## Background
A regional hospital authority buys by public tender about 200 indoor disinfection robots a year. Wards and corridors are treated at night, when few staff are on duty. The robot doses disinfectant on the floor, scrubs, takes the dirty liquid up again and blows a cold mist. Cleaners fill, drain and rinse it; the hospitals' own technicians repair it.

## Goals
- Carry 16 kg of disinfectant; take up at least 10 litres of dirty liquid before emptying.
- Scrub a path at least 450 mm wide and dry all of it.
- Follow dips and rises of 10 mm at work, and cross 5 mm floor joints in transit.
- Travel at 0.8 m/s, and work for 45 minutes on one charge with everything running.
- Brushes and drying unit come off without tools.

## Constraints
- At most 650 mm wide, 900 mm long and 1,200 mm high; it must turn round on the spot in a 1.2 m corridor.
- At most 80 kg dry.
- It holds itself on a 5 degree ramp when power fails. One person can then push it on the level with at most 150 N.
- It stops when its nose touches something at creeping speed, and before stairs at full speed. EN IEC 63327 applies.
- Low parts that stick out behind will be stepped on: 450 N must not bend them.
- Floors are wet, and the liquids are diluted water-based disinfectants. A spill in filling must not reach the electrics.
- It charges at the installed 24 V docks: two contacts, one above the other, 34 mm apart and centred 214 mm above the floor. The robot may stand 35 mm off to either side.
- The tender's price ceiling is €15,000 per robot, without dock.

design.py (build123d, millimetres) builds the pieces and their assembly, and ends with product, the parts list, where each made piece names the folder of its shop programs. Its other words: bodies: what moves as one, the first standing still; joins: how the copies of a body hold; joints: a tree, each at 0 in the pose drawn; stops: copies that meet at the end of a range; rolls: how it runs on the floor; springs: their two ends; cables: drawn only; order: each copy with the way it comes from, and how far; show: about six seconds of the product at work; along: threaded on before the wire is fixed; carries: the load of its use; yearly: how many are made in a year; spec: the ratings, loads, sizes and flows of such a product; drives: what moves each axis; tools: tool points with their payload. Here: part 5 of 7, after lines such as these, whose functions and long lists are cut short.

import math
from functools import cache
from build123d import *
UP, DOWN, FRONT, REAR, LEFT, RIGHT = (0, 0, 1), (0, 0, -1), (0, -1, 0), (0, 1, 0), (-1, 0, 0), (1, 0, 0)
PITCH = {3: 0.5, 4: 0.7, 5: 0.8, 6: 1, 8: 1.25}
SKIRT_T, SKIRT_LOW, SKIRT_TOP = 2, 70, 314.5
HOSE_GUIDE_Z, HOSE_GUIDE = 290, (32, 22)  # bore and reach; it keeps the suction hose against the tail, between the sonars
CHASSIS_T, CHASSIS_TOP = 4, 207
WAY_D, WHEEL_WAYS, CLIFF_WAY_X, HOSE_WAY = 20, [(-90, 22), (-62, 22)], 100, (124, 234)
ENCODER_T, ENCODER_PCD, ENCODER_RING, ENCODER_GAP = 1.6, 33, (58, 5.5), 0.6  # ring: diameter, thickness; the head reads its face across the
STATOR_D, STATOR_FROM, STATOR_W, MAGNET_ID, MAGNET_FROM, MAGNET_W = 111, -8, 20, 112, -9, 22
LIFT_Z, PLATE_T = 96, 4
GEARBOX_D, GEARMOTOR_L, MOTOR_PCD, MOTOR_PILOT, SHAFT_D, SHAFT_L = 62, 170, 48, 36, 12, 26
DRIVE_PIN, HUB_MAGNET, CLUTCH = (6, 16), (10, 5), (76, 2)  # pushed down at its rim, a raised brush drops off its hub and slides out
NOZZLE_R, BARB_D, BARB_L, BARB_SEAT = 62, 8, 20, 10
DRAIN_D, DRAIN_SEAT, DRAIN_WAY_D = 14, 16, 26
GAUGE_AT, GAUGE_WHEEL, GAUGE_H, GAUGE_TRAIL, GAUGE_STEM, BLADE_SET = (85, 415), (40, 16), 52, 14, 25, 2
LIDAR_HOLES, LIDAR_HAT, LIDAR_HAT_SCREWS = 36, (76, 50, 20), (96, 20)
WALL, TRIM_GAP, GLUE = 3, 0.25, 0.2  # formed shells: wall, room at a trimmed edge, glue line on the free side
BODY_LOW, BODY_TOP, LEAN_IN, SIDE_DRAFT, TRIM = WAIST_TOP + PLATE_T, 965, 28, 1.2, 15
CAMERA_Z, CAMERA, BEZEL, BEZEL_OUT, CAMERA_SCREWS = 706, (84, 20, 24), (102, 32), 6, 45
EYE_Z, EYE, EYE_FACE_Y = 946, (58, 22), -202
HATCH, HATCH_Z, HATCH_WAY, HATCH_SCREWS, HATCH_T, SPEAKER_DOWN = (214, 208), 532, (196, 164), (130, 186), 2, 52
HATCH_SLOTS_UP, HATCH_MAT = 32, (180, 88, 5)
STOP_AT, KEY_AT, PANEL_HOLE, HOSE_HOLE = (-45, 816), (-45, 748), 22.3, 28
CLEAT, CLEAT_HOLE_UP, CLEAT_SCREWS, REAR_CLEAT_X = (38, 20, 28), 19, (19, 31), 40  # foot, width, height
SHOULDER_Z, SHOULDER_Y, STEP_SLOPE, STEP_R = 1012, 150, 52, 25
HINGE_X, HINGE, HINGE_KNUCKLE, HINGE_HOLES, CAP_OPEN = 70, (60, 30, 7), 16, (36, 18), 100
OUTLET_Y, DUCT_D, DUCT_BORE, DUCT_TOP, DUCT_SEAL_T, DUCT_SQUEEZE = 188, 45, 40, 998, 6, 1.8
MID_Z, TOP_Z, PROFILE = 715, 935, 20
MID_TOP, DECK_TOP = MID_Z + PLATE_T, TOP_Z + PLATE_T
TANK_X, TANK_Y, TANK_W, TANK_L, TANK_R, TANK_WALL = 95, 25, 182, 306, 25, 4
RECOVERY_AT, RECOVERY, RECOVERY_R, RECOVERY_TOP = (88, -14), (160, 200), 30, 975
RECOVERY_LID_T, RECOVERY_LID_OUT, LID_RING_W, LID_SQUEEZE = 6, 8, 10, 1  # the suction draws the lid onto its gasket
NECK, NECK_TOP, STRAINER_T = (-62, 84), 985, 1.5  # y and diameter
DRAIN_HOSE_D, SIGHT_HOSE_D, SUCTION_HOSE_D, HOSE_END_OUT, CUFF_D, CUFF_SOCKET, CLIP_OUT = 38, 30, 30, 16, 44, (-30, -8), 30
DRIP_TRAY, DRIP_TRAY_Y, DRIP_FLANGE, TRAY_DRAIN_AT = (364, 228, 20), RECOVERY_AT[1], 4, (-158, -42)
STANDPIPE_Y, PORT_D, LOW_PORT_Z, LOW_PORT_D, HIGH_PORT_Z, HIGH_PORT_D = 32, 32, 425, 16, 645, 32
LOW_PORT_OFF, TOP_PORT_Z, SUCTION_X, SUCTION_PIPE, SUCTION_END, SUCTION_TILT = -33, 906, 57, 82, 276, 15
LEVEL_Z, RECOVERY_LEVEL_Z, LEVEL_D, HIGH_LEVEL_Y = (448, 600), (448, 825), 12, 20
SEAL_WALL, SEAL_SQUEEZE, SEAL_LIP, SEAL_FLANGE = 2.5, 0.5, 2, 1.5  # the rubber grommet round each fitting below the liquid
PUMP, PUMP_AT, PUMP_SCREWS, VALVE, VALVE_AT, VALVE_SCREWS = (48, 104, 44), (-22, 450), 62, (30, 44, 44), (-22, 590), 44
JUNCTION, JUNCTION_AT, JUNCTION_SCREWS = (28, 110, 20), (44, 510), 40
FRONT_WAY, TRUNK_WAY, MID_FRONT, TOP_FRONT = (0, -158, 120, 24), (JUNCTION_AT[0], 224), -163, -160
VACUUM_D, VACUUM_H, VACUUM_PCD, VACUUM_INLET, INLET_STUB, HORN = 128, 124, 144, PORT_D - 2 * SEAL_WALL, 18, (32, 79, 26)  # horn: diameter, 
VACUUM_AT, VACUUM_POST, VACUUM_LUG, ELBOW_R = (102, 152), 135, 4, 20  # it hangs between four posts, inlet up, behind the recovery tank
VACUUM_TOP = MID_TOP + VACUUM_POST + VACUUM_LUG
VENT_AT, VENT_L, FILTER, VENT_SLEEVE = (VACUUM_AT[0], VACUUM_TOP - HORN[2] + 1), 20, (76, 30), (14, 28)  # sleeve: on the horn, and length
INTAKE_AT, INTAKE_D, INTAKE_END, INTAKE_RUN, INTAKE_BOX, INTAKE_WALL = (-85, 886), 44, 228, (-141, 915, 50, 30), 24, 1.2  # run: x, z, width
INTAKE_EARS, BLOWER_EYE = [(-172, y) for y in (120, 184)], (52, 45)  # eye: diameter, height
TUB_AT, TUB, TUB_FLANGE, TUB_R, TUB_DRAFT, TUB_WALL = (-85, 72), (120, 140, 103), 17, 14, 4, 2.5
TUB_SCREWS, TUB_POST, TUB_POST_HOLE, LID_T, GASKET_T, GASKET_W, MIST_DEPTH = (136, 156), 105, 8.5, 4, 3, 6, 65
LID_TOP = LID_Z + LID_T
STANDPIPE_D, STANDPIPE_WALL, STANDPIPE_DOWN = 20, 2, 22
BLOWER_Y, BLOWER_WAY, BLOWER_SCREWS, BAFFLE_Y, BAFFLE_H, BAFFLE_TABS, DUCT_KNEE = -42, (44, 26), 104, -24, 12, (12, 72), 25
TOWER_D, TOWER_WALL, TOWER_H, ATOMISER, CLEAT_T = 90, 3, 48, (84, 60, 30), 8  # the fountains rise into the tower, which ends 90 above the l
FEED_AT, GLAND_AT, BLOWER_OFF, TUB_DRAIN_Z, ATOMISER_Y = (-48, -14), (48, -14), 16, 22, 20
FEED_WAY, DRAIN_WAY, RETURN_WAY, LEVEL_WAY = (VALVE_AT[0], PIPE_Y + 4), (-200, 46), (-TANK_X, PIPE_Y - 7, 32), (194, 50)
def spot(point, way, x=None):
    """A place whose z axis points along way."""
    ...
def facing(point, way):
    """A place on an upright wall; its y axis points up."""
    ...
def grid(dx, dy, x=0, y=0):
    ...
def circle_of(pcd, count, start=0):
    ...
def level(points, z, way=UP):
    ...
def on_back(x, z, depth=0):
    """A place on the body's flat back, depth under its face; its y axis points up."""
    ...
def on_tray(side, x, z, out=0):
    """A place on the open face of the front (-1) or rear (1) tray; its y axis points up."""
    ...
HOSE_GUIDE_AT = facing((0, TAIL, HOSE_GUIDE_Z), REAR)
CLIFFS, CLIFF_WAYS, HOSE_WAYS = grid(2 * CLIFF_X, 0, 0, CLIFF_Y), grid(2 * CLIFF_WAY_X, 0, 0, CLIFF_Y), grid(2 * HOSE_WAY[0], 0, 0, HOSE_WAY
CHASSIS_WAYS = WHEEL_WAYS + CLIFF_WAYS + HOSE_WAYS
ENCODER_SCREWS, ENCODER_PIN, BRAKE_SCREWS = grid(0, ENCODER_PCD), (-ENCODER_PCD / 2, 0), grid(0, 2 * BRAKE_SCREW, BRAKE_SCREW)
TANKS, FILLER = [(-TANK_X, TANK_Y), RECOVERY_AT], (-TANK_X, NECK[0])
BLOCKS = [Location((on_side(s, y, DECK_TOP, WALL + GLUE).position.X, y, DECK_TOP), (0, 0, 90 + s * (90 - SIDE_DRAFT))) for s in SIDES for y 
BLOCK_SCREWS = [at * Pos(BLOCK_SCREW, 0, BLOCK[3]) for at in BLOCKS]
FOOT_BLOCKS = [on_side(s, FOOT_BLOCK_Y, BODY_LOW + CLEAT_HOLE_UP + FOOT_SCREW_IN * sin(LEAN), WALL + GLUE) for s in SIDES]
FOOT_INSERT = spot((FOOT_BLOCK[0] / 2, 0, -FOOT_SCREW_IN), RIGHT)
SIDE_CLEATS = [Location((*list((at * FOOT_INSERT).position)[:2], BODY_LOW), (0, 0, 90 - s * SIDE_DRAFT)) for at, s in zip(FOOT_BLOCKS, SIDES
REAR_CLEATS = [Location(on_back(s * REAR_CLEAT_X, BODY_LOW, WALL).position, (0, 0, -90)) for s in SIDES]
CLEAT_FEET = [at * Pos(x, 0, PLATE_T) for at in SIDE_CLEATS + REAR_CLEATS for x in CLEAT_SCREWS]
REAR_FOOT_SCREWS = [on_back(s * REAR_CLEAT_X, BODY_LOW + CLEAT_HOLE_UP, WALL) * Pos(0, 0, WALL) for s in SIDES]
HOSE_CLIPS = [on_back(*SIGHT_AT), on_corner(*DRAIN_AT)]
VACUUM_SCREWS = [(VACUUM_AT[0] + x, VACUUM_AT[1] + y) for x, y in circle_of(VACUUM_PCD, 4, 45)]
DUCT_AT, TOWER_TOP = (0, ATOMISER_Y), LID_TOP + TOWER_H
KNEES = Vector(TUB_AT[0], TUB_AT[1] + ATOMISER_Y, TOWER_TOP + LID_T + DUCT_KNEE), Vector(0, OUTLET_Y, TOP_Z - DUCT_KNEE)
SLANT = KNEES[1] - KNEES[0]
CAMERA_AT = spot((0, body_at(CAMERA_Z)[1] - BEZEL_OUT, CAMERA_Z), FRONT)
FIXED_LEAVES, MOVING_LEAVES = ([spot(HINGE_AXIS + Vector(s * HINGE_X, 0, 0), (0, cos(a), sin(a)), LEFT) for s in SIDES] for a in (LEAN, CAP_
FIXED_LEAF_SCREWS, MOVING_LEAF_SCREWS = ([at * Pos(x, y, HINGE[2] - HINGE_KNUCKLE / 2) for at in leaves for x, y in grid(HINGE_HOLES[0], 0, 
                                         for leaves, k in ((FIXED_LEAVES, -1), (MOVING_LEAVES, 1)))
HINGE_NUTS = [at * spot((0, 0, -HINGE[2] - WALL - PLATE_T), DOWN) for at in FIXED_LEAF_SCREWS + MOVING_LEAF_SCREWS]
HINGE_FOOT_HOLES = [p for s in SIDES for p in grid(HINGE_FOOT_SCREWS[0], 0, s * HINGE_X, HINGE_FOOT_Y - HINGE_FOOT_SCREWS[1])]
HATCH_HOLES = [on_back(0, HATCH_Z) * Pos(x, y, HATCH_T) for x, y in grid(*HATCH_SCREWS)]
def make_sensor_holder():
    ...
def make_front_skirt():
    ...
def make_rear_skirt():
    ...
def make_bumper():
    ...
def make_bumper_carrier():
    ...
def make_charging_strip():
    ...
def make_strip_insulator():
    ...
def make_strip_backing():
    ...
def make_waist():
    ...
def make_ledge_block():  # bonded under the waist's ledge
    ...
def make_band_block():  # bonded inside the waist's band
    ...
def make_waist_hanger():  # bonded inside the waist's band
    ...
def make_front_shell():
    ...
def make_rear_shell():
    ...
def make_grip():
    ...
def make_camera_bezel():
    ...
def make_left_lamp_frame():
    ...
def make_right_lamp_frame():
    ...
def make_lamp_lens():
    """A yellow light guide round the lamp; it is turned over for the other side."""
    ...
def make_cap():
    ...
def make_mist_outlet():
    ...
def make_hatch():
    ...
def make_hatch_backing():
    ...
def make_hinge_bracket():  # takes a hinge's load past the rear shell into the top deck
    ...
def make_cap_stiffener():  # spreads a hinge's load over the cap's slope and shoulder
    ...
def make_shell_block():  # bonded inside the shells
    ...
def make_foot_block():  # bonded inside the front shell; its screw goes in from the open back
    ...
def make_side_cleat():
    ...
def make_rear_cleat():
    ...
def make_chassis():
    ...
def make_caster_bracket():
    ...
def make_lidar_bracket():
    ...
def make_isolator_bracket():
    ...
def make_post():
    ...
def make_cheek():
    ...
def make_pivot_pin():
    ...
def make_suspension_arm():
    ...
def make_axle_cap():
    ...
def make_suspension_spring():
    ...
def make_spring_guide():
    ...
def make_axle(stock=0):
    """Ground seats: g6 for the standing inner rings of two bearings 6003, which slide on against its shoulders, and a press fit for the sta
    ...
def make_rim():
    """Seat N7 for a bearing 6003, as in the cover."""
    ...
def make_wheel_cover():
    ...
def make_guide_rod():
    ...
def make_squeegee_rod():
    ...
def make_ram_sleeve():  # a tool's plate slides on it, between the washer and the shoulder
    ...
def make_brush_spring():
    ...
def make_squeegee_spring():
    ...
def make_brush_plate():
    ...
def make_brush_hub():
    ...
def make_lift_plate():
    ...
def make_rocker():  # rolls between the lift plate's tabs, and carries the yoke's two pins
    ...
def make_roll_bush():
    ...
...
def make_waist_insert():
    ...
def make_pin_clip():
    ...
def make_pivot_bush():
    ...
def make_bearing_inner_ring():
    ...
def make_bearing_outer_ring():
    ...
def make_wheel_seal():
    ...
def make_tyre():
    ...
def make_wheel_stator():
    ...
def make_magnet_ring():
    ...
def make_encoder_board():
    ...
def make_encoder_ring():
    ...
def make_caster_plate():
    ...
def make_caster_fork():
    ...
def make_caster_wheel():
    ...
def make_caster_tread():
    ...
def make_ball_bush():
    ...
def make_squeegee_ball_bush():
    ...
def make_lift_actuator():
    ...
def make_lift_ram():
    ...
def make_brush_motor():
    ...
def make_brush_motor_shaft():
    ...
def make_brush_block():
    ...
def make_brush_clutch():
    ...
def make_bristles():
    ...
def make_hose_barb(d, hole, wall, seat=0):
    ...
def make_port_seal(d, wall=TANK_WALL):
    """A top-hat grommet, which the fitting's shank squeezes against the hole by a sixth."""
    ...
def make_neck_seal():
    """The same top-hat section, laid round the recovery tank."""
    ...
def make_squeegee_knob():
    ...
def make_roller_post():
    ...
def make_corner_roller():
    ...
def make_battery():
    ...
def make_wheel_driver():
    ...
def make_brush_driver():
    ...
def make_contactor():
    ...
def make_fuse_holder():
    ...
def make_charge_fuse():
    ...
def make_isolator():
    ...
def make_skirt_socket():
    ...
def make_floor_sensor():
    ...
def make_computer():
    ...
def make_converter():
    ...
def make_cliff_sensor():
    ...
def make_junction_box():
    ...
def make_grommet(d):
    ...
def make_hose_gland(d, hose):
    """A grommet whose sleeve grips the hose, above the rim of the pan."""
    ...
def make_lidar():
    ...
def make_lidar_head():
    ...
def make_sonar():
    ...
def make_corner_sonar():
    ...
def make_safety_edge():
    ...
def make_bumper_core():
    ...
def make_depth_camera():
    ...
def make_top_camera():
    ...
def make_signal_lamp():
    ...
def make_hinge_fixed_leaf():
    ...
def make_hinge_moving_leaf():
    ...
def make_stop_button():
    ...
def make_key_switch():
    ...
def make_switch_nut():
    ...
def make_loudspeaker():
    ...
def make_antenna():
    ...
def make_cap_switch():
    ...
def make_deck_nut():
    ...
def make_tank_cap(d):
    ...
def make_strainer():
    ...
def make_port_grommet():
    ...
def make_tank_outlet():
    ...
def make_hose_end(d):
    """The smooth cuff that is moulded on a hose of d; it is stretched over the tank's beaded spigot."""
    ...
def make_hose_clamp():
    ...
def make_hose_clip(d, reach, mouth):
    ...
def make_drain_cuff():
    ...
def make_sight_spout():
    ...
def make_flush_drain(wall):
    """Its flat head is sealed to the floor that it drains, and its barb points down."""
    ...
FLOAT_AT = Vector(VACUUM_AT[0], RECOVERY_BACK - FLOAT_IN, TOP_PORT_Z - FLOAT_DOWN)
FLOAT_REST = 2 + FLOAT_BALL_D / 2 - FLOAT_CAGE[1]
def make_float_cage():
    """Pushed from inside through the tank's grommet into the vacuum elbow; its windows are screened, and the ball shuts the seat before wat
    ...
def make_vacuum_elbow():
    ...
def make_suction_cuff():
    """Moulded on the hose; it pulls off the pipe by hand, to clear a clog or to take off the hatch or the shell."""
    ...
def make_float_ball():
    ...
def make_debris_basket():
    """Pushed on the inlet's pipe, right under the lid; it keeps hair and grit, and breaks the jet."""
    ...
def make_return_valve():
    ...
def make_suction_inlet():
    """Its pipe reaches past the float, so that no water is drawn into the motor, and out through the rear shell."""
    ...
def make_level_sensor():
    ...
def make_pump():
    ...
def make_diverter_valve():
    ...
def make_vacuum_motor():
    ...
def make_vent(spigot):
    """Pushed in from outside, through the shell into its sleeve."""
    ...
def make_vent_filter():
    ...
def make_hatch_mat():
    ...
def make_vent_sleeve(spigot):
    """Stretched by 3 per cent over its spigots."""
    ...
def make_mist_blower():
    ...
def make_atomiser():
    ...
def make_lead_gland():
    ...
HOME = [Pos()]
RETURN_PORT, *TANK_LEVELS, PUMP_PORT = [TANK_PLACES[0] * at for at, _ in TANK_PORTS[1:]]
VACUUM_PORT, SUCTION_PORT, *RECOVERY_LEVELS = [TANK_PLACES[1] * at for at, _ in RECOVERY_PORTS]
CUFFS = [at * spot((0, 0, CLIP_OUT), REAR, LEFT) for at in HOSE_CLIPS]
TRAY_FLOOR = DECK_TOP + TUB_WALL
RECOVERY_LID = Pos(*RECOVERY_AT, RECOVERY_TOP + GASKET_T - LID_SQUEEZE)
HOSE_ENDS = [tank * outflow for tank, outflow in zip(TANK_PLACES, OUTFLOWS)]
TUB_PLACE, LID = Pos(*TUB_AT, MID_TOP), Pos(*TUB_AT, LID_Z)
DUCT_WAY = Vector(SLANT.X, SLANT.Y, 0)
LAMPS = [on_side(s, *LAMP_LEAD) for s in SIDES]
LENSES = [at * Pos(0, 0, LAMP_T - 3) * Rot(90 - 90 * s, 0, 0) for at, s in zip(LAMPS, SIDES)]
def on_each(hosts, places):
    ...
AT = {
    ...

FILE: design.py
    "Lid ring": [RECOVERY_LID * Pos(0, 0, -RECOVERY_LID_T)],
    "Lid gasket": [RECOVERY_LID * Pos(0, 0, -GASKET_T)],
    "Strainer": level([FILLER], NECK_TOP),
    "Port grommet": [Pos(-TANK_X, STANDPIPE_Y, MID_TOP)],
    "Vacuum seal": [VACUUM_PORT, SUCTION_PORT],
    "Low port seal": [PUMP_PORT],
    "High port seal": [RETURN_PORT],
    "Level seal": TANK_LEVELS + RECOVERY_LEVELS,
    "Tank outlet": [PUMP_PORT],
    "Return valve": [RETURN_PORT],
    "Suction inlet": [SUCTION_PORT],
    "Suction cuff": [Location((SUCTION_X, SUCTION_END + ELBOW_R, TOP_PORT_Z), (0, SUCTION_TILT, 0))],
    "Debris basket": [SUCTION_PORT * Pos(0, 0, -SUCTION_PIPE)],
    "Float cage": [Pos(FLOAT_AT)],
    "Float ball": [Pos(FLOAT_AT) * Pos(0, 0, FLOAT_REST)],
    "Level sensor": TANK_LEVELS + RECOVERY_LEVELS,
    "Sight hose end": HOSE_ENDS[:1],
    "Drain hose end": HOSE_ENDS[1:],
    "Hose clamp": on_each(HOSE_ENDS, [Pos(0, 0, -20)]),
    "Hose clip": HOSE_CLIPS,
    "Hose guide": [HOSE_GUIDE_AT],
    "Clip screw": [at * Pos(0, 0, 4) for at in (*HOSE_CLIPS, HOSE_GUIDE_AT)],
    "Clip nut": [at * spot((0, 0, -wall), DOWN) for at, wall in zip((*HOSE_CLIPS, HOSE_GUIDE_AT), (WALL, WALL + 0.05, SKIRT_T))],
    "Sight spout": CUFFS[:1],
    "Drain cuff": CUFFS[1:],
    "Drip tray": [Pos(0, DRIP_TRAY_Y, DECK_TOP)],
    "Filler seal": level([FILLER], TRAY_FLOOR),
    "Neck seal": level([RECOVERY_AT], TRAY_FLOOR),
    "Tray drain": level([TRAY_DRAIN_AT], TRAY_FLOOR),
    "Pump": [on_tray(1, *PUMP_AT)],
    "Diverter valve": [on_tray(1, *VALVE_AT)],
    "Junction box": [on_tray(1, *JUNCTION_AT)],
    "Pump screw": tray_spots(1, PUMP_AT, PUMP_SCREWS, 0, 2) + tray_spots(1, VALVE_AT, VALVE_SCREWS, 0, 2) + tray_spots(1, JUNCTION_AT, JUNCTION_SCREWS, 0, 2),
    "Deck grommet": level([FEED_WAY, TRUNK_WAY, LEVEL_WAY], MID_TOP) + level(CHASSIS_WAYS, CHASSIS_TOP),
    "Drain grommet": [Pos(*DRAIN_WAY, MID_TOP)],
    "Hose gland": level(HOSE_WAYS, BODY_LOW),
    "Drain gland": [Pos(*DRAIN_WAY, BODY_LOW)],
    "Vacuum standoff": level(VACUUM_SCREWS, MID_TOP),
    "Vacuum motor": [spot((*VACUUM_AT, VACUUM_TOP), DOWN, LEFT)],
    "Vacuum screw": level(VACUUM_SCREWS, VACUUM_TOP),
    "Vacuum elbow": [Pos(*VACUUM_AT, TOP_PORT_Z)],
    "Exhaust sleeve": [spot((VACUUM_AT[0], VACUUM_AT[1] + HORN[1], VACUUM_TOP - HORN[2]), REAR)],
    "Mist tub": [TUB_PLACE],
    "Tub seal": [TUB_PLACE * TUB_DRAIN],
    "Tub barb": [TUB_PLACE * TUB_DRAIN],
    "Standpipe": [TUB_PLACE * Pos(*STANDPIPE_AT, -STANDPIPE_DOWN)],
    "Atomiser cleat": [TUB_PLACE * Pos(0, ATOMISER_Y, TUB_WALL)],
    "Atomiser": [TUB_PLACE * Pos(0, ATOMISER_Y, TUB_WALL)],
    "Tub standoff": level(grid(*TUB_SCREWS, *TUB_AT), MID_TOP),
    "Mist gasket": [TUB_PLACE * Pos(0, 0, TUB[2])],
    "Mist lid": [LID],
    "Baffle": [LID * facing((0, BAFFLE_Y, 0), FRONT)],
    "Mist tower": [LID * Pos(*DUCT_AT, LID_T)],
    "Tower cap": [LID * Pos(*DUCT_AT, LID_T + TOWER_H)],
    "Lid frame": [LID * Pos(0, 0, LID_T)],
    "Tub screw": level(grid(*TUB_SCREWS, *TUB_AT), LID_TOP + PLATE_T),
    "Lead gland": [LID * Pos(*GLAND_AT, LID_T)],
    "Mist blower": [LID * Pos(0, BLOWER_Y, LID_T)],
    "Blower screw": [LID * Pos(x, y, LID_T + 2) for x, y in LID_SCREWS],
    "Blower nut": [LID * at for at in level(LID_SCREWS, 0, DOWN)],
    "Duct foot": [LID * spot((*DUCT_AT, LID_T + TOWER_H), UP, DUCT_WAY)],
    "Duct slant": [spot(KNEES[0], SLANT, Vector(UP).cross(DUCT_WAY).cross(SLANT))],
    "Duct riser": [spot(KNEES[1], UP, DUCT_WAY)],
    "Duct seal": [Pos(0, OUTLET_Y, DUCT_TOP - DUCT_SQUEEZE)],
    "Intake duct": HOME,
    "Intake insert": level(INTAKE_EARS, TOP_Z),
    "Intake screw": level(INTAKE_EARS, DECK_TOP),
    "Intake seal": [spot((EYE_AT.X, INTAKE_FACE, EYE_AT.Z), REAR)],
    "Intake sleeve": [spot((INTAKE_AT[0], INTAKE_END, INTAKE_AT[1]), REAR)],
    # Shells and cap
    "Front shell": HOME,
    "Rear shell": HOME,
    "Shell block": BLOCKS,
    "Block screw": BLOCK_SCREWS,
    "Foot block": FOOT_BLOCKS,
    "Foot insert": on_each(FOOT_BLOCKS, [FOOT_INSERT]),
    "Side cleat": SIDE_CLEATS,
    "Rear cleat": REAR_CLEATS,
    "Cleat screw": CLEAT_FEET,
    "Side foot screw": on_each(SIDE_CLEATS, [spot((PLATE_T, 0, CLEAT_HOLE_UP), RIGHT)]),
    "Rear foot screw": REAR_FOOT_SCREWS,
    "Grip": HOME,
    "Camera bezel": [CAMERA_AT],
    "Depth camera": [CAMERA_AT],
    "Camera screw": [CAMERA_AT * at for at in level(grid(CAMERA_SCREWS, 0), -CAMERA[2] - 3, DOWN)],
    "Top camera": [facing((0, EYE_FACE_Y, EYE_Z), FRONT)],
    "Left lamp frame": LAMPS[:1],
    "Right lamp frame": LAMPS[1:],
    "Lamp lens": LENSES,
    "Signal lamp": LENSES,
    "Hatch": [on_back(0, HATCH_Z)],
    "Hatch backing": [on_back(0, HATCH_Z) * Pos(x, y, -WALL) for x, y in grid(0, HATCH_SCREWS[1])],
    "Hatch screw": HATCH_HOLES,
    "Hatch mat": [on_back(0, HATCH_Z) * Pos(0, HATCH_SLOTS_UP)],
    "Loudspeaker": [on_back(0, HATCH_Z) * spot((0, -SPEAKER_DOWN, 0), DOWN)],
    "Exhaust vent": [on_back(*VENT_AT)],
    "Exhaust filter": [on_back(*VENT_AT)],
    "Air inlet": [on_back(*INTAKE_AT)],
    "Inlet filter": [on_back(*INTAKE_AT)],
    "Stop button": [on_back(*STOP_AT)],
    "Key switch": [on_back(*KEY_AT)],
    "Switch nut": [on_back(*at) * Pos(0, 0, -WALL - 6) for at in (STOP_AT, KEY_AT)],
    "Cap": HOME,
    "Mist outlet": [Pos(0, OUTLET_Y, SHOULDER_Z)],
    "Hinge fixed leaf": FIXED_LEAVES,
    "Hinge moving leaf": MOVING_LEAVES,
    "Hinge bracket": level(grid(2 * HINGE_X, 0), 0),
    "Hinge bracket screw": level(HINGE_FOOT_HOLES, DECK_TOP),
    "Cap stiffener": level(grid(2 * HINGE_X, 0), 0),
    "Hinge nut": HINGE_NUTS,
    "Hinge screw": FIXED_LEAF_SCREWS + MOVING_LEAF_SCREWS,
}

if __name__ == "__main__":
    assembly = Compound(children=[
        *[at * make_chassis() for at in AT["Chassis"]],  # Chassis
        *[at * make_caster_bracket() for at in AT["Caster bracket"]],  # Caster bracket
        *[at * make_caster_plate() for at in AT["Caster plate"]],  # Caster plate
        *[at * make_caster_fork() for at in AT["Caster fork"]],  # Caster fork
        *[at * make_caster_wheel() for at in AT["Caster wheel"]],  # Caster wheel
        *[at * make_caster_tread() for at in AT["Caster tread"]],  # Caster tread
        *[at * make_screw("ISO7380", 8, 16) for at in AT["Caster bolt"]],  # Caster bolt
        *[at * make_lock_nut(8) for at in AT["Caster nut"]],  # Caster nut
        *[at * make_screw("ISO4762", 6, 16) for at in AT["Caster bracket screw"]],  # Caster bracket screw
        *[at * make_lock_nut(6) for at in AT["Caster bracket nut"]],  # Caster bracket nut
        *[at * make_cheek() for at in AT["Cheek"]],  # Cheek
        *[at * make_screw("ISO4762", 4, 8) for at in AT["Cheek screw"]],  # Cheek screw
        *[at * make_pivot_pin() for at in AT["Pivot pin"]],  # Pivot pin
        *[at * make_pin_clip() for at in AT["Pin clip"]],  # Pin clip
        *[at * make_suspension_arm() for at in AT["Suspension arm"]],  # Suspension arm
        *[at * make_pivot_bush() for at in AT["Pivot bush"]],  # Pivot bush
        *[at * make_axle_cap() for at in AT["Axle cap"]],  # Axle cap
        *[at * make_screw("ISO4762", 6, 20) for at in AT["Axle cap screw"]],  # Axle cap screw
        *[at * make_spring_guide() for at in AT["Spring guide"]],  # Spring guide
        *[at * make_screw("ISO7380", 4, 25) for at in AT["Upper guide screw"]],  # Upper guide screw
        *[at * make_screw("ISO7380", 4, 30) for at in AT["Lower guide screw"]],  # Lower guide screw
        *[at * make_suspension_spring() for at in AT["Suspension spring"]],  # Suspension spring
        *[at * make_axle() for at in AT["Axle"]],  # Axle
        *[at * make_wheel_stator() for at in AT["Wheel stator"]],  # Wheel stator
        *[at * make_magnet_ring() for at in AT["Magnet ring"]],  # Magnet ring
        *[at * make_encoder_board() for at in AT["Encoder board"]],  # Encoder board
        *[at * make_screw("ISO7380", 3, 6) for at in AT["Encoder screw"]],  # Encoder screw
        *[at * make_dowel(3, 8) for at in AT["Encoder dowel"]],  # Encoder dowel
        *[at * make_encoder_ring() for at in AT["Encoder ring"]],  # Encoder ring
        *[at * make_rim() for at in AT["Rim"]],  # Rim
        *[at * make_tyre() for at in AT["Tyre"]],  # Tyre
        *[at * make_wheel_cover() for at in AT["Wheel cover"]],  # Wheel cover
        *[at * make_screw("ISO7380", 4, 12) for at in AT["Cover screw"]],  # Cover screw
        *[at * make_bearing_inner_ring() for at in AT["Bearing inner ring"]],  # Bearing inner ring
        *[at * make_bearing_outer_ring() for at in AT["Bearing outer ring"]],  # Bearing outer ring
        *[at * make_wheel_seal() for at in AT["Wheel seal"]],  # Wheel seal
        *[at * make_cover_o_ring() for at in AT["Cover o-ring"]],  # Cover o-ring
        *[at * make_axle_boot() for at in AT["Axle boot"]],  # Axle boot
        *[at * make_wheel_brake() for at in AT["Wheel brake"]],  # Wheel brake
        *[at * make_brake_disc() for at in AT["Brake disc"]],  # Brake disc
        *[at * make_screw("ISO4762", 5, 35) for at in AT["Brake screw"]],  # Brake screw
        *[at * make_release_body() for at in AT["Release body"]],  # Release body
        *[at * make_release_knob() for at in AT["Release knob"]],  # Release knob
        *[at * make_deck_nut() for at in AT["Release nut"]],  # Release nut
        *[at * make_ball_bush() for at in AT["Ball bush"]],  # Ball bush
        *[at * make_squeegee_ball_bush() for at in AT["Squeegee ball bush"]],  # Squeegee ball bush
        *[at * make_screw("ISO4762", 4, 10) for at in AT["Ball bush screw"]],  # Ball bush screw
        *[at * make_lift_actuator() for at in AT["Lift actuator"]],  # Lift actuator
        *[at * make_lift_ram() for at in AT["Lift ram"]],  # Lift ram
        *[at * make_screw("ISO4762", 4, 10) for at in AT["Actuator screw"]],  # Actuator screw
        *[at * make_ram_sleeve() for at in AT["Ram sleeve"]],  # Ram sleeve
        *[at * make_brush_spring() for at in AT["Brush spring"]],  # Brush spring
        *[at * make_squeegee_spring() for at in AT["Squeegee spring"]],  # Squeegee spring
        *[at * make_ram_washer() for at in AT["Ram washer"]],  # Ram washer
        *[at * make_screw("ISO4762", 8, 80) for at in AT["Ram screw"]],  # Ram screw
        *[at * make_guide_rod() for at in AT["Guide rod"]],  # Guide rod
        *[at * make_squeegee_rod() for at in AT["Squeegee rod"]],  # Squeegee rod
        *[at * make_screw("ISO7380", 6, 16) for at in AT["Rod screw"]],  # Rod screw
        *[at * make_brush_plate() for at in AT["Brush plate"]],  # Brush plate
        *[at * make_brush_motor() for at in AT["Brush motor"]],  # Brush motor
        *[at * make_brush_motor_shaft() for at in AT["Brush motor shaft"]],  # Brush motor shaft
        *[at * make_screw("ISO7380", 5, 12) for at in AT["Brush motor screw"]],  # Brush motor screw
        *[at * make_brush_hub() for at in AT["Brush hub"]],  # Brush hub
        *[at * make_screw("ISO4026", 6, 8) for at in AT["Hub set screw"]],  # Hub set screw
        *[at * make_dowel(*DRIVE_PIN) for at in AT["Drive pin"]],  # Drive pin
        *[at * make_hub_magnet() for at in AT["Hub magnet"]],  # Hub magnet
        *[at * make_brush_block() for at in AT["Brush block"]],  # Brush block
        *[at * make_brush_clutch() for at in AT["Brush clutch"]],  # Brush clutch
        *[at * make_bristles() for at in AT["Bristles"]],  # Bristles
        *[at * make_hose_barb(BARB_D, BARB_SEAT, PLATE_T) for at in AT["Hose barb"]],  # Hose barb
        *[at * make_hose_barb(DRAIN_D, DRAIN_SEAT, CHASSIS_T) for at in AT["Drain barb"]],  # Drain barb
        *[at * make_lift_plate() for at in AT["Lift plate"]],  # Lift plate
        *[at * make_rocker() for at in AT["Rocker"]],  # Rocker
        *[at * make_roll_bush() for at in AT["Roll bush"]],  # Roll bush
        *[at * make_screw("ISO7380", 6, 20) for at in AT["Roll screw"]],  # Roll screw
        *[at * make_thrust_pad() for at in AT["Thrust pad"]],  # Thrust pad

        *[at * make_swing_bush() for at in AT["Swing bush"]],  # Swing bush
        *[at * make_screw("ISO7380", 8, 30) for at in AT["Swing screw"]],  # Swing screw
        *[at * make_squeegee_yoke() for at in AT["Squeegee yoke"]],  # Squeegee yoke
        *[at * make_squeegee_spacer() for at in AT["Squeegee spacer"]],  # Squeegee spacer
        *[at * make_squeegee_knob() for at in AT["Squeegee knob"]],  # Squeegee knob
        *[at * make_squeegee_bar() for at in AT["Squeegee bar"]],  # Squeegee bar
        *[at * make_front_blade() for at in AT["Front blade"]],  # Front blade
        *[at * make_rear_blade() for at in AT["Rear blade"]],  # Rear blade
        *[at * make_front_strap() for at in AT["Front strap"]],  # Front strap
        *[at * make_rear_strap() for at in AT["Rear strap"]],  # Rear strap
        *[at * make_screw("ISO7380", 4, 10) for at in AT["Strap screw"]],  # Strap screw
        *[at * make_hose_spigot() for at in AT["Hose spigot"]],  # Hose spigot
        *[at * make_roller_post() for at in AT["Roller post"]],  # Roller post
        *[at * make_corner_roller() for at in AT["Corner roller"]],  # Corner roller
        *[at * make_screw("ISO7380", 5, 30) for at in AT["Roller screw"]],  # Roller screw
        *[at * make_castor_arm() for at in AT["Castor arm"]],  # Castor arm
        *[at * make_screw("ISO4762", 5, 12) for at in AT["Castor arm screw"]],  # Castor arm screw
        *[at * make_gauge_stem() for at in AT["Gauge stem"]],  # Gauge stem
        *[at * make_gauge_fork() for at in AT["Gauge fork"]],  # Gauge fork
        *[at * make_gauge_wheel() for at in AT["Gauge wheel"]],  # Gauge wheel
        *[at * make_gauge_nut() for at in AT["Gauge nut"]],  # Gauge nut
        *[at * make_battery() for at in AT["Battery"]],  # Battery
        *[at * make_screw("ISO7380", 4, 10) for at in AT["Battery screw"]],  # Battery screw
        *[at * make_wheel_driver() for at in AT["Wheel driver"]],  # Wheel driver
        *[at * make_brush_driver() for at in AT["Brush driver"]],  # Brush driver
        *[at * make_contactor() for at in AT["Contactor"]],  # Contactor
        *[at * make_fuse_holder() for at in AT["Fuse holder"]],  # Fuse holder
        *[at * make_charge_fuse() for at in AT["Charge fuse"]],  # Charge fuse
        *[at * make_skirt_socket() for at in AT["Skirt socket"]],  # Skirt socket
        *[at * make_isolator_bracket() for at in AT["Isolator bracket"]],  # Isolator bracket
        *[at * make_screw("ISO7380", 4, 8) for at in AT["Isolator bracket screw"]],  # Isolator bracket screw
        *[at * make_isolator() for at in AT["Isolator"]],  # Isolator
        *[at * make_screw("ISO7380", 4, 6) for at in AT["Isolator screw"]],  # Isolator screw
        *[at * make_screw("ISO7380", 4, 6) for at in AT["Socket screw"]],  # Socket screw
        *[at * make_screw("ISO7380", 4, 6) for at in AT["Unit screw"]],  # Unit screw
        *[at * make_cliff_sensor() for at in AT["Cliff sensor"]],  # Cliff sensor
        *[at * make_screw("ISO7380", 3, 6) for at in AT["Cliff sensor screw"]],  # Cliff sensor screw
        *[at * make_sensor_holder() for at in AT["Sensor holder"]],  # Sensor holder
        *[at * make_floor_sensor() for at in AT["Floor sensor"]],  # Floor sensor
        *[at * make_lidar_bracket() for at in AT["Lidar bracket"]],  # Lidar bracket
        *[at * make_lidar() for at in AT["Lidar"]],  # Lidar
        *[at * make_lidar_head() for at in AT["Lidar head"]],  # Lidar head
        *[at * make_screw("ISO7380", 3, 6) for at in AT["Lidar screw"]],  # Lidar screw
        *[at * make_post() for at in AT["Post"]],  # Post
        *[at * make_screw("ISO7380", 8, 20) for at in AT["Post screw"]],  # Post screw
        *[at * make_front_skirt() for at in AT["Front skirt"]],  # Front skirt
        *[at * make_rear_skirt() for at in AT["Rear skirt"]],  # Rear skirt
        *[at * make_screw("ISO7380", 4, 6) for at in AT["Skirt screw"]],  # Skirt screw
        *[at * make_sonar() for at in AT["Sonar"]],  # Sonar
        *[at * make_strip_insulator() for at in AT["Strip insulator"]],  # Strip insulator
        *[at * make_charging_strip() for at in AT["Charging strip"]],  # Charging strip
        *[at * make_strip_backing() for at in AT["Strip backing"]],  # Strip backing
        *[at * make_strip_spacer() for at in AT["Strip spacer"]],  # Strip spacer
        *[at * make_strip_washer() for at in AT["Strip washer"]],  # Strip washer
        *[at * make_screw("ISO7380", 4, 12) for at in AT["Strip screw"]],  # Strip screw
        *[at * make_bumper_carrier() for at in AT["Bumper carrier"]],  # Bumper carrier
        *[at * make_screw("ISO7380", 4, 6) for at in AT["Carrier screw"]],  # Carrier screw
        *[at * make_bumper() for at in AT["Bumper"]],  # Bumper
        *[at * make_safety_edge() for at in AT["Safety edge"]],  # Safety edge
        *[at * make_bumper_core() for at in AT["Bumper core"]],  # Bumper core
        *[at * make_lead_sleeve() for at in AT["Lead sleeve"]],  # Lead sleeve
        *[at * make_waist() for at in AT["Waist"]],  # Waist
        *[at * make_ledge_block() for at in AT["Ledge block"]],  # Ledge block
        *[at * make_band_block() for at in AT["Band block"]],  # Band block
        *[at * make_waist_hanger() for at in AT["Waist hanger"]],  # Waist hanger
        *[at * make_waist_insert() for at in AT["Hanger insert"]],  # Hanger insert
        *[at * make_screw("ISO7380", 4, 10) for at in AT["Hanger screw"]],  # Hanger screw
        *[at * make_waist_insert() for at in AT["Waist insert"]],  # Waist insert
        *[at * make_screw("ISO7380", 4, 8) for at in AT["Waist screw"]],  # Waist screw
        *[at * make_corner_sonar() for at in AT["Corner sonar"]],  # Corner sonar
        *[at * make_upper_deck() for at in AT["Upper deck"]],  # Upper deck
        *[at * make_cable_collar() for at in AT["Cable collar"]],  # Cable collar
        *[at * make_deck_rim() for at in AT["Deck rim"]],  # Deck rim
        *[at * make_flush_drain(PLATE_T) for at in AT["Deck drain"]],  # Deck drain
        *[at * make_middle_deck() for at in AT["Middle deck"]],  # Middle deck
        *[at * make_top_deck() for at in AT["Top deck"]],  # Top deck
        *[at * make_lower_upright() for at in AT["Lower upright"]],  # Lower upright
        *[at * make_upper_upright() for at in AT["Upper upright"]],  # Upper upright
        *[at * make_screw("ISO7380", 6, 16) for at in AT["Upright screw"]],  # Upright screw
        *[at * make_electronics_tray() for at in AT["Electronics tray"]],  # Electronics tray
        *[at * make_pump_tray() for at in AT["Pump tray"]],  # Pump tray
        *[at * make_screw("ISO7380", 4, 8) for at in AT["Tray screw"]],  # Tray screw
        *[at * make_computer() for at in AT["Computer"]],  # Computer
        *[at * make_converter() for at in AT["Converter"]],  # Converter
        *[at * make_screw("ISO7380", 4, 6) for at in AT["Electronics screw"]],  # Electronics screw
        *[at * make_control_board() for at in AT["Control board"]],  # Control board
        *[at * make_mist_board() for at in AT["Mist board"]],  # Mist board
        *[at * make_board_standoff() for at in AT["Board standoff"]],  # Board standoff
        *[at * make_screw("ISO7380", 3, 6) for at in AT["Board screw"]],  # Board screw
        *[at * make_antenna() for at in AT["Antenna"]],  # Antenna
        *[at * make_cap_switch() for at in AT["Cap switch"]],  # Cap switch
        *[at * make_deck_nut() for at in AT["Deck nut"]],  # Deck nut
        *[at * make_tank_pad() for at in AT["Tank pad"]],  # Tank pad
        *[at * make_tank_cushion() for at in AT["Tank cushion"]],  # Tank cushion
        *[at * make_tank() for at in AT["Tank"]],  # Tank
        *[at * make_recovery_tank() for at in AT["Recovery tank"]],  # Recovery tank
        *[at * make_tank_cap(NECK[1]) for at in AT["Tank cap"]],  # Tank cap
        *[at * make_recovery_lid() for at in AT["Recovery lid"]],  # Recovery lid
        *[at * make_lid_ring() for at in AT["Lid ring"]],  # Lid ring
        *[at * make_lid_gasket() for at in AT["Lid gasket"]],  # Lid gasket
        *[at * make_strainer() for at in AT["Strainer"]],  # Strainer
        *[at * make_port_grommet() for at in AT["Port grommet"]],  # Port grommet
        *[at * make_port_seal(VACUUM_INLET) for at in AT["Vacuum seal"]],  # Vacuum seal
        *[at * make_port_seal(LOW_PORT_D) for at in AT["Low port seal"]],  # Low port seal
        *[at * make_port_seal(HIGH_PORT_D) for at in AT["High port seal"]],  # High port seal
        *[at * make_port_seal(LEVEL_D) for at in AT["Level seal"]],  # Level seal
        *[at * make_tank_outlet() for at in AT["Tank outlet"]],  # Tank outlet
        *[at * make_return_valve() for at in AT["Return valve"]],  # Return valve
        *[at * make_suction_inlet() for at in AT["Suction inlet"]],  # Suction inlet
        *[at * make_suction_cuff() for at in AT["Suction cuff"]],  # Suction cuff
        *[at * make_debris_basket() for at in AT["Debris basket"]],  # Debris basket
        *[at * make_float_cage() for at in AT["Float cage"]],  # Float cage
        *[at * make_float_ball() for at in AT["Float ball"]],  # Float ball
        *[at * make_level_sensor() for at in AT["Level sensor"]],  # Level sensor
        *[at * make_hose_end(SIGHT_HOSE_D) for at in AT["Sight hose end"]],  # Sight hose end
        *[at * make_hose_end(DRAIN_HOSE_D) for at in AT["Drain hose end"]],  # Drain hose end
        *[at * make_hose_clamp() for at in AT["Hose clamp"]],  # Hose clamp
        *[at * make_hose_clip(CUFF_D, CLIP_OUT, CUFF_D - 1.4) for at in AT["Hose clip"]],  # Hose clip
        *[at * make_hose_clip(*HOSE_GUIDE, SUCTION_HOSE_D - 6) for at in AT["Hose guide"]],  # Hose guide
        *[at * make_screw("ISO7380", 4, 12) for at in AT["Clip screw"]],  # Clip screw
        *[at * make_nut() for at in AT["Clip nut"]],  # Clip nut
        *[at * make_sight_spout() for at in AT["Sight spout"]],  # Sight spout
        *[at * make_drain_cuff() for at in AT["Drain cuff"]],  # Drain cuff
        *[at * make_drip_tray() for at in AT["Drip tray"]],  # Drip tray
        *[at * make_port_seal(NECK[1], TUB_WALL + PLATE_T) for at in AT["Filler seal"]],  # Filler seal
        *[at * make_neck_seal() for at in AT["Neck seal"]],  # Neck seal
        *[at * make_flush_drain(TUB_WALL + PLATE_T) for at in AT["Tray drain"]],  # Tray drain
        *[at * make_pump() for at in AT["Pump"]],  # Pump
        *[at * make_diverter_valve() for at in AT["Diverter valve"]],  # Diverter valve
        *[at * make_junction_box() for at in AT["Junction box"]],  # Junction box
        *[at * make_screw("ISO7380", 4, 6) for at in AT["Pump screw"]],  # Pump screw
        *[at * make_grommet(WAY_D) for at in AT["Deck grommet"]],  # Deck grommet
        *[at * make_grommet(DRAIN_WAY_D) for at in AT["Drain grommet"]],  # Drain grommet
        *[at * make_hose_gland(WAY_D, BARB_D + 4) for at in AT["Hose gland"]],  # Hose gland
        *[at * make_hose_gland(DRAIN_WAY_D, DRAIN_D + 4) for at in AT["Drain gland"]],  # Drain gland
        *[at * make_vacuum_standoff() for at in AT["Vacuum standoff"]],  # Vacuum standoff
        *[at * make_vacuum_motor() for at in AT["Vacuum motor"]],  # Vacuum motor
        *[at * make_screw("ISO4762", 4, 12) for at in AT["Vacuum screw"]],  # Vacuum screw
        *[at * make_vacuum_elbow() for at in AT["Vacuum elbow"]],  # Vacuum elbow
        *[at * make_vent_sleeve(HORN[0]) for at in AT["Exhaust sleeve"]],  # Exhaust sleeve
        *[at * make_mist_tub() for at in AT["Mist tub"]],  # Mist tub
        *[at * make_port_seal(BARB_SEAT, TUB_WALL) for at in AT["Tub seal"]],  # Tub seal
        *[at * make_hose_barb(BARB_D, BARB_SEAT, TUB_WALL + SEAL_LIP, SEAL_FLANGE) for at in AT["Tub barb"]],  # Tub barb
        *[at * make_standpipe() for at in AT["Standpipe"]],  # Standpipe
        *[at * make_atomiser_cleat() for at in AT["Atomiser cleat"]],  # Atomiser cleat
        *[at * make_atomiser() for at in AT["Atomiser"]],  # Atomiser
        *[at * make_tub_standoff() for at in AT["Tub standoff"]],  # Tub standoff
        *[at * make_mist_gasket() for at in AT["Mist gasket"]],  # Mist gasket
        *[at * make_mist_lid() for at in AT["Mist lid"]],  # Mist lid
        *[at * make_baffle() for at in AT["Baffle"]],  # Baffle
        *[at * make_mist_tower() for at in AT["Mist tower"]],  # Mist tower
        *[at * make_tower_cap() for at in AT["Tower cap"]],  # Tower cap
        *[at * make_lid_frame() for at in AT["Lid frame"]],  # Lid frame
        *[at * make_screw("ISO7380", 4, 16) for at in AT["Tub screw"]],  # Tub screw
        *[at * make_lead_gland() for at in AT["Lead gland"]],  # Lead gland
        *[at * make_mist_blower() for at in AT["Mist blower"]],  # Mist blower
        *[at * make_screw("ISO7380", 4, 12) for at in AT["Blower screw"]],  # Blower screw
        *[at * make_nut() for at in AT["Blower nut"]],  # Blower nut
        *[at * make_duct_foot() for at in AT["Duct foot"]],  # Duct foot
        *[at * make_duct_slant() for at in AT["Duct slant"]],  # Duct slant
        *[at * make_duct_riser() for at in AT["Duct riser"]],  # Duct riser
        *[at * make_duct_seal() for at in AT["Duct seal"]],  # Duct seal
        *[at * make_intake_duct() for at in AT["Intake duct"]],  # Intake duct
        *[at * make_waist_insert() for at in AT["Intake insert"]],  # Intake insert
        *[at * make_screw("ISO7380", 4, 10) for at in AT["Intake screw"]],  # Intake screw
        *[at * make_intake_seal() for at in AT["Intake seal"]],  # Intake seal
        *[at * make_vent_sleeve(INTAKE_D) for at in AT["Intake sleeve"]],  # Intake sleeve
        *[at * make_front_shell() for at in AT["Front shell"]],  # Front shell
        *[at * make_rear_shell() for at in AT["Rear shell"]],  # Rear shell
        *[at * make_shell_block() for at in AT["Shell block"]],  # Shell block
        *[at * make_screw("ISO4762", 4, 8) for at in AT["Block screw"]],  # Block screw
        *[at * make_foot_block() for at in AT["Foot block"]],  # Foot block
        *[at * make_waist_insert() for at in AT["Foot insert"]],  # Foot insert
        *[at * make_side_cleat() for at in AT["Side cleat"]],  # Side cleat
        *[at * make_rear_cleat() for at in AT["Rear cleat"]],  # Rear cleat
        *[at * make_screw("ISO7380", 4, 8) for at in AT["Cleat screw"]],  # Cleat screw
        *[at * make_screw("ISO4762", 4, 10) for at in AT["Side foot screw"]],  # Side foot screw
        *[at * make_screw("ISO7380", 4, 8) for at in AT["Rear foot screw"]],  # Rear foot screw
        *[at * make_grip() for at in AT["Grip"]],  # Grip
        *[at * make_camera_bezel() for at in AT["Camera bezel"]],  # Camera bezel
        *[at * make_depth_camera() for at in AT["Depth camera"]],  # Depth camera
        *[at * make_screw("ISO7380", 3, 6) for at in AT["Camera screw"]],  # Camera screw
        *[at * make_top_camera() for at in AT["Top camera"]],  # Top camera
        *[at * make_left_lamp_frame() for at in AT["Left lamp frame"]],  # Left lamp frame
        *[at * make_right_lamp_frame() for at in AT["Right lamp frame"]],  # Right lamp frame
        *[at * make_lamp_lens() for at in AT["Lamp lens"]],  # Lamp lens
        *[at * make_signal_lamp() for at in AT["Signal lamp"]],  # Signal lamp
        *[at * make_hatch() for at in AT["Hatch"]],  # Hatch
        *[at * make_hatch_backing() for at in AT["Hatch backing"]],  # Hatch backing
        *[at * make_screw("ISO7380", 4, 10) for at in AT["Hatch screw"]],  # Hatch screw
        *[at * make_hatch_mat() for at in AT["Hatch mat"]],  # Hatch mat
        *[at * make_loudspeaker() for at in AT["Loudspeaker"]],  # Loudspeaker
        *[at * make_vent(HORN[0]) for at in AT["Exhaust vent"]],  # Exhaust vent
        *[at * make_vent_filter() for at in AT["Exhaust filter"]],  # Exhaust filter
        *[at * make_vent(INTAKE_D) for at in AT["Air inlet"]],  # Air inlet
        *[at * make_vent_filter() for at in AT["Inlet filter"]],  # Inlet filter
        *[at * make_stop_button() for at in AT["Stop button"]],  # Stop button
        *[at * make_key_switch() for at in AT["Key switch"]],  # Key switch
        *[at * make_switch_nut() for at in AT["Switch nut"]],  # Switch nut
        *[at * make_cap() for at in AT["Cap"]],  # Cap
        *[at * make_mist_outlet() for at in AT["Mist outlet"]],  # Mist outlet
        *[at * make_hinge_fixed_leaf() for at in AT["Hinge fixed leaf"]],  # Hinge fixed leaf
        *[at * make_hinge_moving_leaf() for at in AT["Hinge moving leaf"]],  # Hinge moving leaf
        *[at * make_hinge_bracket() for at in AT["Hinge bracket"]],  # Hinge bracket
        *[at * make_screw("ISO4762", 4, 8) for at in AT["Hinge bracket screw"]],  # Hinge bracket screw
        *[at * make_cap_stiffener() for at in AT["Cap stiffener"]],  # Cap stiffener
        *[at * make_hinge_nut() for at in AT["Hinge nut"]],  # Hinge nut
        *[at * make_screw("ISO10642", 6, 20) for at in AT["Hinge screw"]],  # Hinge screw
    ])


# The product

STEEL, SHEET, BILLET, STAINLESS, BRONZE = "mild steel S235", "aluminium 5052-H32", "aluminium 6061-T6", "stainless steel 304", "phosphor bronze"
BLACK, WHITE, WHITE_PAINT, BLUE, CAP_BLUE = "black paint", "#f1f1f3 plastic", "#f1f1f3 paint", "#2f7de1 plastic", "#5b93ee plastic"
CASTER = "swivel castor, top plate 77 x 67, 75 x 25 orange polyurethane, 75 kg"
HUB_MOTOR = "frameless outer-rotor brushless motor 124 x 20, 27 slots, 30 poles, with Hall sensors in its slots, 24 V 200 W, 6 N m, 15 N m peak"
ENCODER = "incremental magnetic ring encoder 4096 counts, 5 V"
BRAKE = "spring-applied holding brake 94 x 20, 8 N m, 24 V 12 W, sealed, with cable release"
ACTUATOR = "flange-mounted electric linear actuator 24 V 2 A, 500 N, 10 mm/s, stroke 35, self-locking, with end switches"
GEARMOTOR = "planetary gear motor 62 mm, 24 V 120 W, 180 rpm, 4.5 N m"
BRUSH = "disc scrubbing brush 10 inch, nylon bristles, with steel clutch plate"
ROLLER = "corner roller 60 x 12 with its bearing post, for M5"
FLOAT_VALVE = "ball float shut-off with screened cage and 27 mm side outlet"
GAUGE = "swivel castor 40 x 16 polyurethane, stainless, M8 x 25 stem, 30 kg"
RELEASE_CONTROL = "twist-lock pull control M12, stroke 25, with two Bowden cables and a safety switch"
INLET = "push-in air inlet for a 46 mm hole, with G4 filter, non-return flap and 44 mm spigot"
VENT = "push-in exhaust vent for a 34 mm hole, with H13 filter and 32 mm spigot"
LIDAR = "scanning lidar 360 degrees, 10 Hz, 12 V 3 W, with its motor and encoder"
TORQUE_HINGE = "torque hinge 60 x 60 with stop, 4 N m, for M6"


def made(material, finish):
    return {"material": material, "finish": finish}


def bought(name, material, finish, grams, threads=()):
    return {"bought": name, "material": material, "finish": finish, "grams": grams, **({"threads": threads} if threads else {})}


def screw(name, finish="stainless steel"):
    return {"bought": name, "material": STAINLESS, "finish": finish}


def tapped(d, points, z, length, male=False, pitch=None):
    return [{"male": male, "d": d, "pitch": pitch or PITCH[d], "from": [x, y, z], "to": [x, y, z + length]} for x, y in points]


SWITCH_THREAD = tapped(22, [(0, 0)], -13, 12.5, True, 1.5)
PIECES = {
    "Chassis": made(STEEL, BLACK),
    "Caster bracket": made(STEEL, BLACK),
    "Caster plate": bought(CASTER, "steel", "zinc steel", 153),
    "Caster fork": bought(CASTER, "steel", "zinc steel", 194),
    "Caster wheel": bought(CASTER, "PA6", "grey plastic", 45),
    "Caster tread": bought(CASTER, "polyurethane", "#f07d14 plastic", 42),
    "Caster bolt": screw("ISO7380 M8x16"),
    "Caster nut": screw("ISO7040 M8"),
    "Caster bracket screw": screw("ISO4762 M6x16"),
    "Caster bracket nut": screw("ISO7040 M6"),
    "Cheek": made(STEEL, "zinc steel"),
    "Cheek screw": screw("ISO4762 M4x8"),
    "Pivot pin": made("free-cutting steel 11SMnPb30", "zinc steel"),
    "Pin clip": {"bought": "DIN6799 8"},
    "Suspension arm": made(BILLET, "aluminium"),
    "Pivot bush": bought("flanged plain bush 10 x 12 x 10, flange 18, plastic", "PA6", "grey plastic", 1),
    "Axle cap": made(STEEL, "zinc steel"),
    "Axle cap screw": screw("ISO4762 M6x20"),
    "Spring guide": made("acetal (POM)", "white plastic"),
    "Upper guide screw": screw("ISO7380 M4x25"),
    "Lower guide screw": screw("ISO7380 M4x30"),
    "Suspension spring": made("spring steel", "zinc steel"),
    "Axle": made("stainless steel 316", "stainless steel"),
    "Wheel stator": bought(HUB_MOTOR, "electrical steel", "copper", 1150, tapped(3, ENCODER_SCREWS, STATOR_FROM, 8 - ENCODER_T)),
    "Magnet ring": bought(HUB_MOTOR, "steel", "nickel", 370),
    "Encoder board": bought(ENCODER, "FR4", "green plastic", 12),
    "Encoder screw": screw("ISO7380 M3x6"),
    "Encoder dowel": {"bought": "ISO2338 3x8"},
    "Encoder ring": bought(ENCODER, "ferrite", "black plastic", 25),
    "Rim": made(BILLET, "aluminium"),
    "Tyre": bought("solid tyre 165 x 42.5, bore 140", "polyurethane", "black rubber", 280),
    "Wheel cover": made(BILLET, "aluminium"),
    "Cover screw": screw("ISO7380 M4x12"),
    "Bearing inner ring": {"bought": "BEARING 6003"},
    "Bearing outer ring": {"bought": "BEARING 6003"},
    "Wheel seal": bought("rotary shaft seal 17 x 30 x 7, type A, nbr", "rubber NBR", "black rubber", 6),
    "Cover o-ring": {"bought": "ORING 121x1.5", "material": "rubber EPDM"},
    "Axle boot": bought("cable sealing boot 17 to 8 mm", "rubber EPDM", "black rubber", 3),
    "Wheel brake": bought(BRAKE, "steel", "black paint", 720, tapped(5, BRAKE_SCREWS, 0, 12)),
    "Brake disc": bought(BRAKE, "steel", "steel", 60),
    "Brake screw": screw("ISO4762 M5x35"),
    "Release body": bought(RELEASE_CONTROL, STAINLESS, "stainless steel", 45, tapped(12, [(0, 0)], 0, -16, True, 1)),
    "Release knob": bought(RELEASE_CONTROL, "PA6", "yellow plastic", 15),
    "Release nut": bought("panel nut M12x1", "brass", "nickel", 4, tapped(12, [(0, 0)], 0, 4, False, 1)),
    "Ball bush": bought("flanged linear ball bush LMH12LUU, stainless", "stainless steel 420", "stainless steel", 95),
    "Squeegee ball bush": bought("flanged linear ball bush LMH16LUU, stainless", "stainless steel 420", "stainless steel", 190),
    "Ball bush screw": screw("ISO4762 M4x10"),
    "Lift actuator": bought(ACTUATOR, "aluminium", "aluminium", 480),
    "Lift ram": bought(ACTUATOR, "stainless steel 304", "stainless steel", 150, tapped(8, [(0, 0)], 0, 16)),
    "Actuator screw": screw("ISO4762 M4x10"),
    "Ram sleeve": made("stainless steel 303", "stainless steel"),
    "Brush spring": made("spring steel", "zinc steel"),
    "Squeegee spring": made("spring steel", "zinc steel"),
    "Ram washer": screw("ISO7089 M8"),
    "Ram screw": screw("ISO4762 M8x80"),
    "Guide rod": made("bearing steel 100Cr6", "chrome"),
    "Squeegee rod": made("bearing steel 100Cr6", "chrome"),
    "Rod screw": screw("ISO7380 M6x16"),
    "Brush plate": made(SHEET, "dark grey paint"),
    "Brush motor": bought(GEARMOTOR, "steel", "black paint", 1750, tapped(5, circle_of(MOTOR_PCD, 4, 45), 0, 10)),
    "Brush motor shaft": bought(GEARMOTOR, "steel", "steel", 60),
    "Brush motor screw": screw("ISO7380 M5x12"),
    "Brush hub": made(BILLET, "aluminium"),
    "Hub set screw": screw("ISO4026 M6x8"),
    "Drive pin": screw("ISO2338 6x16"),
    "Hub magnet": {"bought": "MAGNET 10x5"},
    "Brush block": bought(BRUSH, "PP", "dark grey plastic", 480),
    "Brush clutch": bought(BRUSH, "stainless steel 430", "stainless steel", 56),
    "Bristles": bought(BRUSH, "PA6", "#ddd5c2 plastic", 260),
    "Hose barb": bought("push-in bulkhead hose barb 8 mm, for a 4 mm wall", "PP", "white plastic", 3),
    "Drain barb": bought("push-in bulkhead hose barb 14 mm, for a 4 mm wall", "PP", "white plastic", 5),
    "Lift plate": made("structural steel S355", "zinc steel"),
    "Rocker": made(BILLET, "aluminium"),
    "Roll bush": made(BRONZE, BRONZE),
    "Roll screw": screw("ISO7380 M6x20"),
    "Thrust pad": made("acetal (POM)", "white plastic"),
    "Swing bush": made(BRONZE, BRONZE),
    "Swing screw": screw("ISO7380 M8x30"),
    "Squeegee yoke": made(BILLET, "dark grey paint"),
    "Squeegee spacer": made(BILLET, "aluminium"),
    "Squeegee knob": bought("star knob 32, M6x55 stud", "PA6", "#f26a14 plastic", 24, tapped(6, [(0, 0)], 0, -55, True)),
    "Squeegee bar": made(BILLET, "aluminium"),
    "Front blade": made("rubber NR", "dark grey rubber"),
    "Rear blade": made("rubber NR", "dark grey rubber"),
    "Front strap": made(STAINLESS, "stainless steel"),
    "Rear strap": made(STAINLESS, "stainless steel"),
    "Strap screw": screw("ISO7380 M4x10"),
    "Hose spigot": made(BILLET, "aluminium"),
    "Roller post": bought(ROLLER, STAINLESS, "stainless steel", 11),
    "Corner roller": bought(ROLLER, "polyurethane", "dark grey plastic", 38),
    "Roller screw": screw("ISO7380 M5x30"),
    "Castor arm": made(STAINLESS, "stainless steel"),
    "Castor arm screw": screw("ISO4762 M5x12"),
    "Gauge stem": bought(GAUGE, STAINLESS, "stainless steel", 30, tapped(8, [(0, 0)], 0, GAUGE_STEM, True)),
    "Gauge fork": bought(GAUGE, STAINLESS, "stainless steel", 38),
    "Gauge wheel": bought(GAUGE, "polyurethane", "grey plastic", 22),
    "Gauge nut": screw("ISO4032 M8"),
    "Battery": bought("lithium iron phosphate battery 24 V 30 Ah, 60 A, with main switch, protection board, thermistor and switched charging port", "steel", "#24507a paint", 7000),
    "Battery screw": screw("ISO7380 M4x10"),
    "Wheel driver": bought("two-axis servo driver for hub motors 24 V, 2 x 15 A, 30 A peak, CAN, with two brake outputs, enable and forward limit inputs", "aluminium", "black paint", 330),
    "Brush driver": bought("four-channel dc motor driver 24 V, 4 x 10 A, 20 A peak, CAN", "aluminium", "black paint", 330),
    "Contactor": bought("dc contactor 80 A, coil 24 V, with five blade fuses, in a sealed distribution box IP65", "PA6", "black plastic", 210),
    "Fuse holder": bought("fuse holder with fuse 32 V 60 A", "PA6", "red plastic", 45),
    "Charge fuse": bought("fuse holder with fuse 32 V 20 A", "PA6", "red plastic", 45),
    "Skirt socket": bought("sealed coupler with latching plugs, 2 x 25 A and 2 signal poles", "PBT", "dark grey plastic", 35),
    "Isolator bracket": made(SHEET, "aluminium"),
    "Isolator bracket screw": screw("ISO7380 M4x8"),
    "Isolator": bought("battery isolator switch 48 V 100 A, IP66", "PA6", "red plastic", 130),
    "Isolator screw": screw("ISO7380 M4x6"),
    "Socket screw": screw("ISO7380 M4x6"),
    "Unit screw": screw("ISO7380 M4x6"),
    "Cliff sensor": bought("infrared cliff sensor 5 V", "ABS", "black plastic", 14),
    "Cliff sensor screw": screw("ISO7380 M3x6"),
    "Sensor holder": made("PA12", "black plastic"),
    "Floor sensor": bought("time-of-flight range sensor 12 x 40, 1.5 m, 100 Hz, 12 V, RS-485", "PC", "black plastic", 10),
    "Lidar bracket": made(SHEET, "aluminium"),
    "Lidar": bought(LIDAR, "PC", "black plastic", 95, tapped(3, grid(LIDAR_HOLES, LIDAR_HOLES), 0, 6)),
    "Lidar head": bought(LIDAR, "PC", "black plastic", 35),
    "Lidar screw": screw("ISO7380 M3x6"),
    "Post": made(BILLET, "aluminium"),
    "Post screw": screw("ISO7380 M8x20"),
    "Front skirt": made(SHEET, WHITE_PAINT),
    "Rear skirt": made(SHEET, WHITE_PAINT),
    "Skirt screw": screw("ISO7380 M4x6", WHITE_PAINT),
    "Sonar": bought("ultrasonic range sensor, two heads 22 mm, 12 V, RS-485", "ABS", "#3c4044 plastic", 28),
    "Strip insulator": made("PA12", "black plastic"),
    "Charging strip": made("brass C360", "brass"),
    "Strip backing": made("acetal (POM)", "white plastic"),
    "Strip spacer": bought("round spacer 7 x 4.3 x 7", "brass", "brass", 1.4),
    "Strip washer": screw("ISO7089 M4"),
    "Strip screw": screw("ISO7380 M4x12"),
    "Bumper carrier": made(SHEET, "aluminium"),
    "Carrier screw": screw("ISO7380 M4x6"),
    "Bumper": made("rubber EPDM", "#4b4f54 rubber"),
    "Safety edge": bought("pressure-sensitive switch strip 21 x 6, cut to length, with 8k2 end resistor", "rubber", "black rubber", 70),
    "Bumper core": bought("closed-cell sponge strip 21 x 17, cut to length", "foam", "black foam", 45),
    "Lead sleeve": bought("cable sleeve for a 7 mm hole, 12 long", "rubber EPDM", "black rubber", 0.4),
    "Waist": made("ABS", BLUE),
    "Ledge block": made("PA12", "white plastic"),
    "Band block": made("PA12", "white plastic"),
    "Waist hanger": made("PA12", "white plastic"),
    "Hanger insert": {"bought": "INSERT M4x6"},
    "Hanger screw": screw("ISO7380 M4x10"),
    "Waist insert": {"bought": "INSERT M4x6"},
    "Waist screw": screw("ISO7380 M4x8"),
    "Corner sonar": bought("ultrasonic range sensor, two heads 16 mm, 12 V, RS-485", "ABS", "#3c4044 plastic", 18),
    "Upper deck": made(SHEET, "#2f7de1 paint"),
    "Cable collar": made("PA12", "black paint"),
    "Deck rim": bought("self-adhesive closed-cell EPDM sponge strip 6 x 8, cut to length and butt-bonded", "foam", "black foam", 12),
    "Deck drain": bought("push-in flush drain with gasket and 14 mm barb, for a 4 mm wall", "PP", "white plastic", 3),
    "Middle deck": made(SHEET, "aluminium"),
    "Top deck": made(SHEET, "aluminium"),
    "Lower upright": made("aluminium 6063-T6", "aluminium"),
    "Upper upright": made("aluminium 6063-T6", "aluminium"),
    "Upright screw": screw("ISO7380 M6x16"),
    "Electronics tray": made(SHEET, "aluminium"),
    "Pump tray": made(SHEET, "aluminium"),
    "Tray screw": screw("ISO7380 M4x8"),
    "Computer": bought("fanless navigation computer 12 V 25 W with inertial sensor, Wi-Fi and 4G", "aluminium", "dark grey paint", 720),
    "Converter": bought("dc converter 24 V to 12 V 8 A", "aluminium", "aluminium", 160),
    "Electronics screw": screw("ISO7380 M4x6"),
    "Control board": made("FR4", "green plastic"),
    "Mist board": made("FR4", "green plastic"),
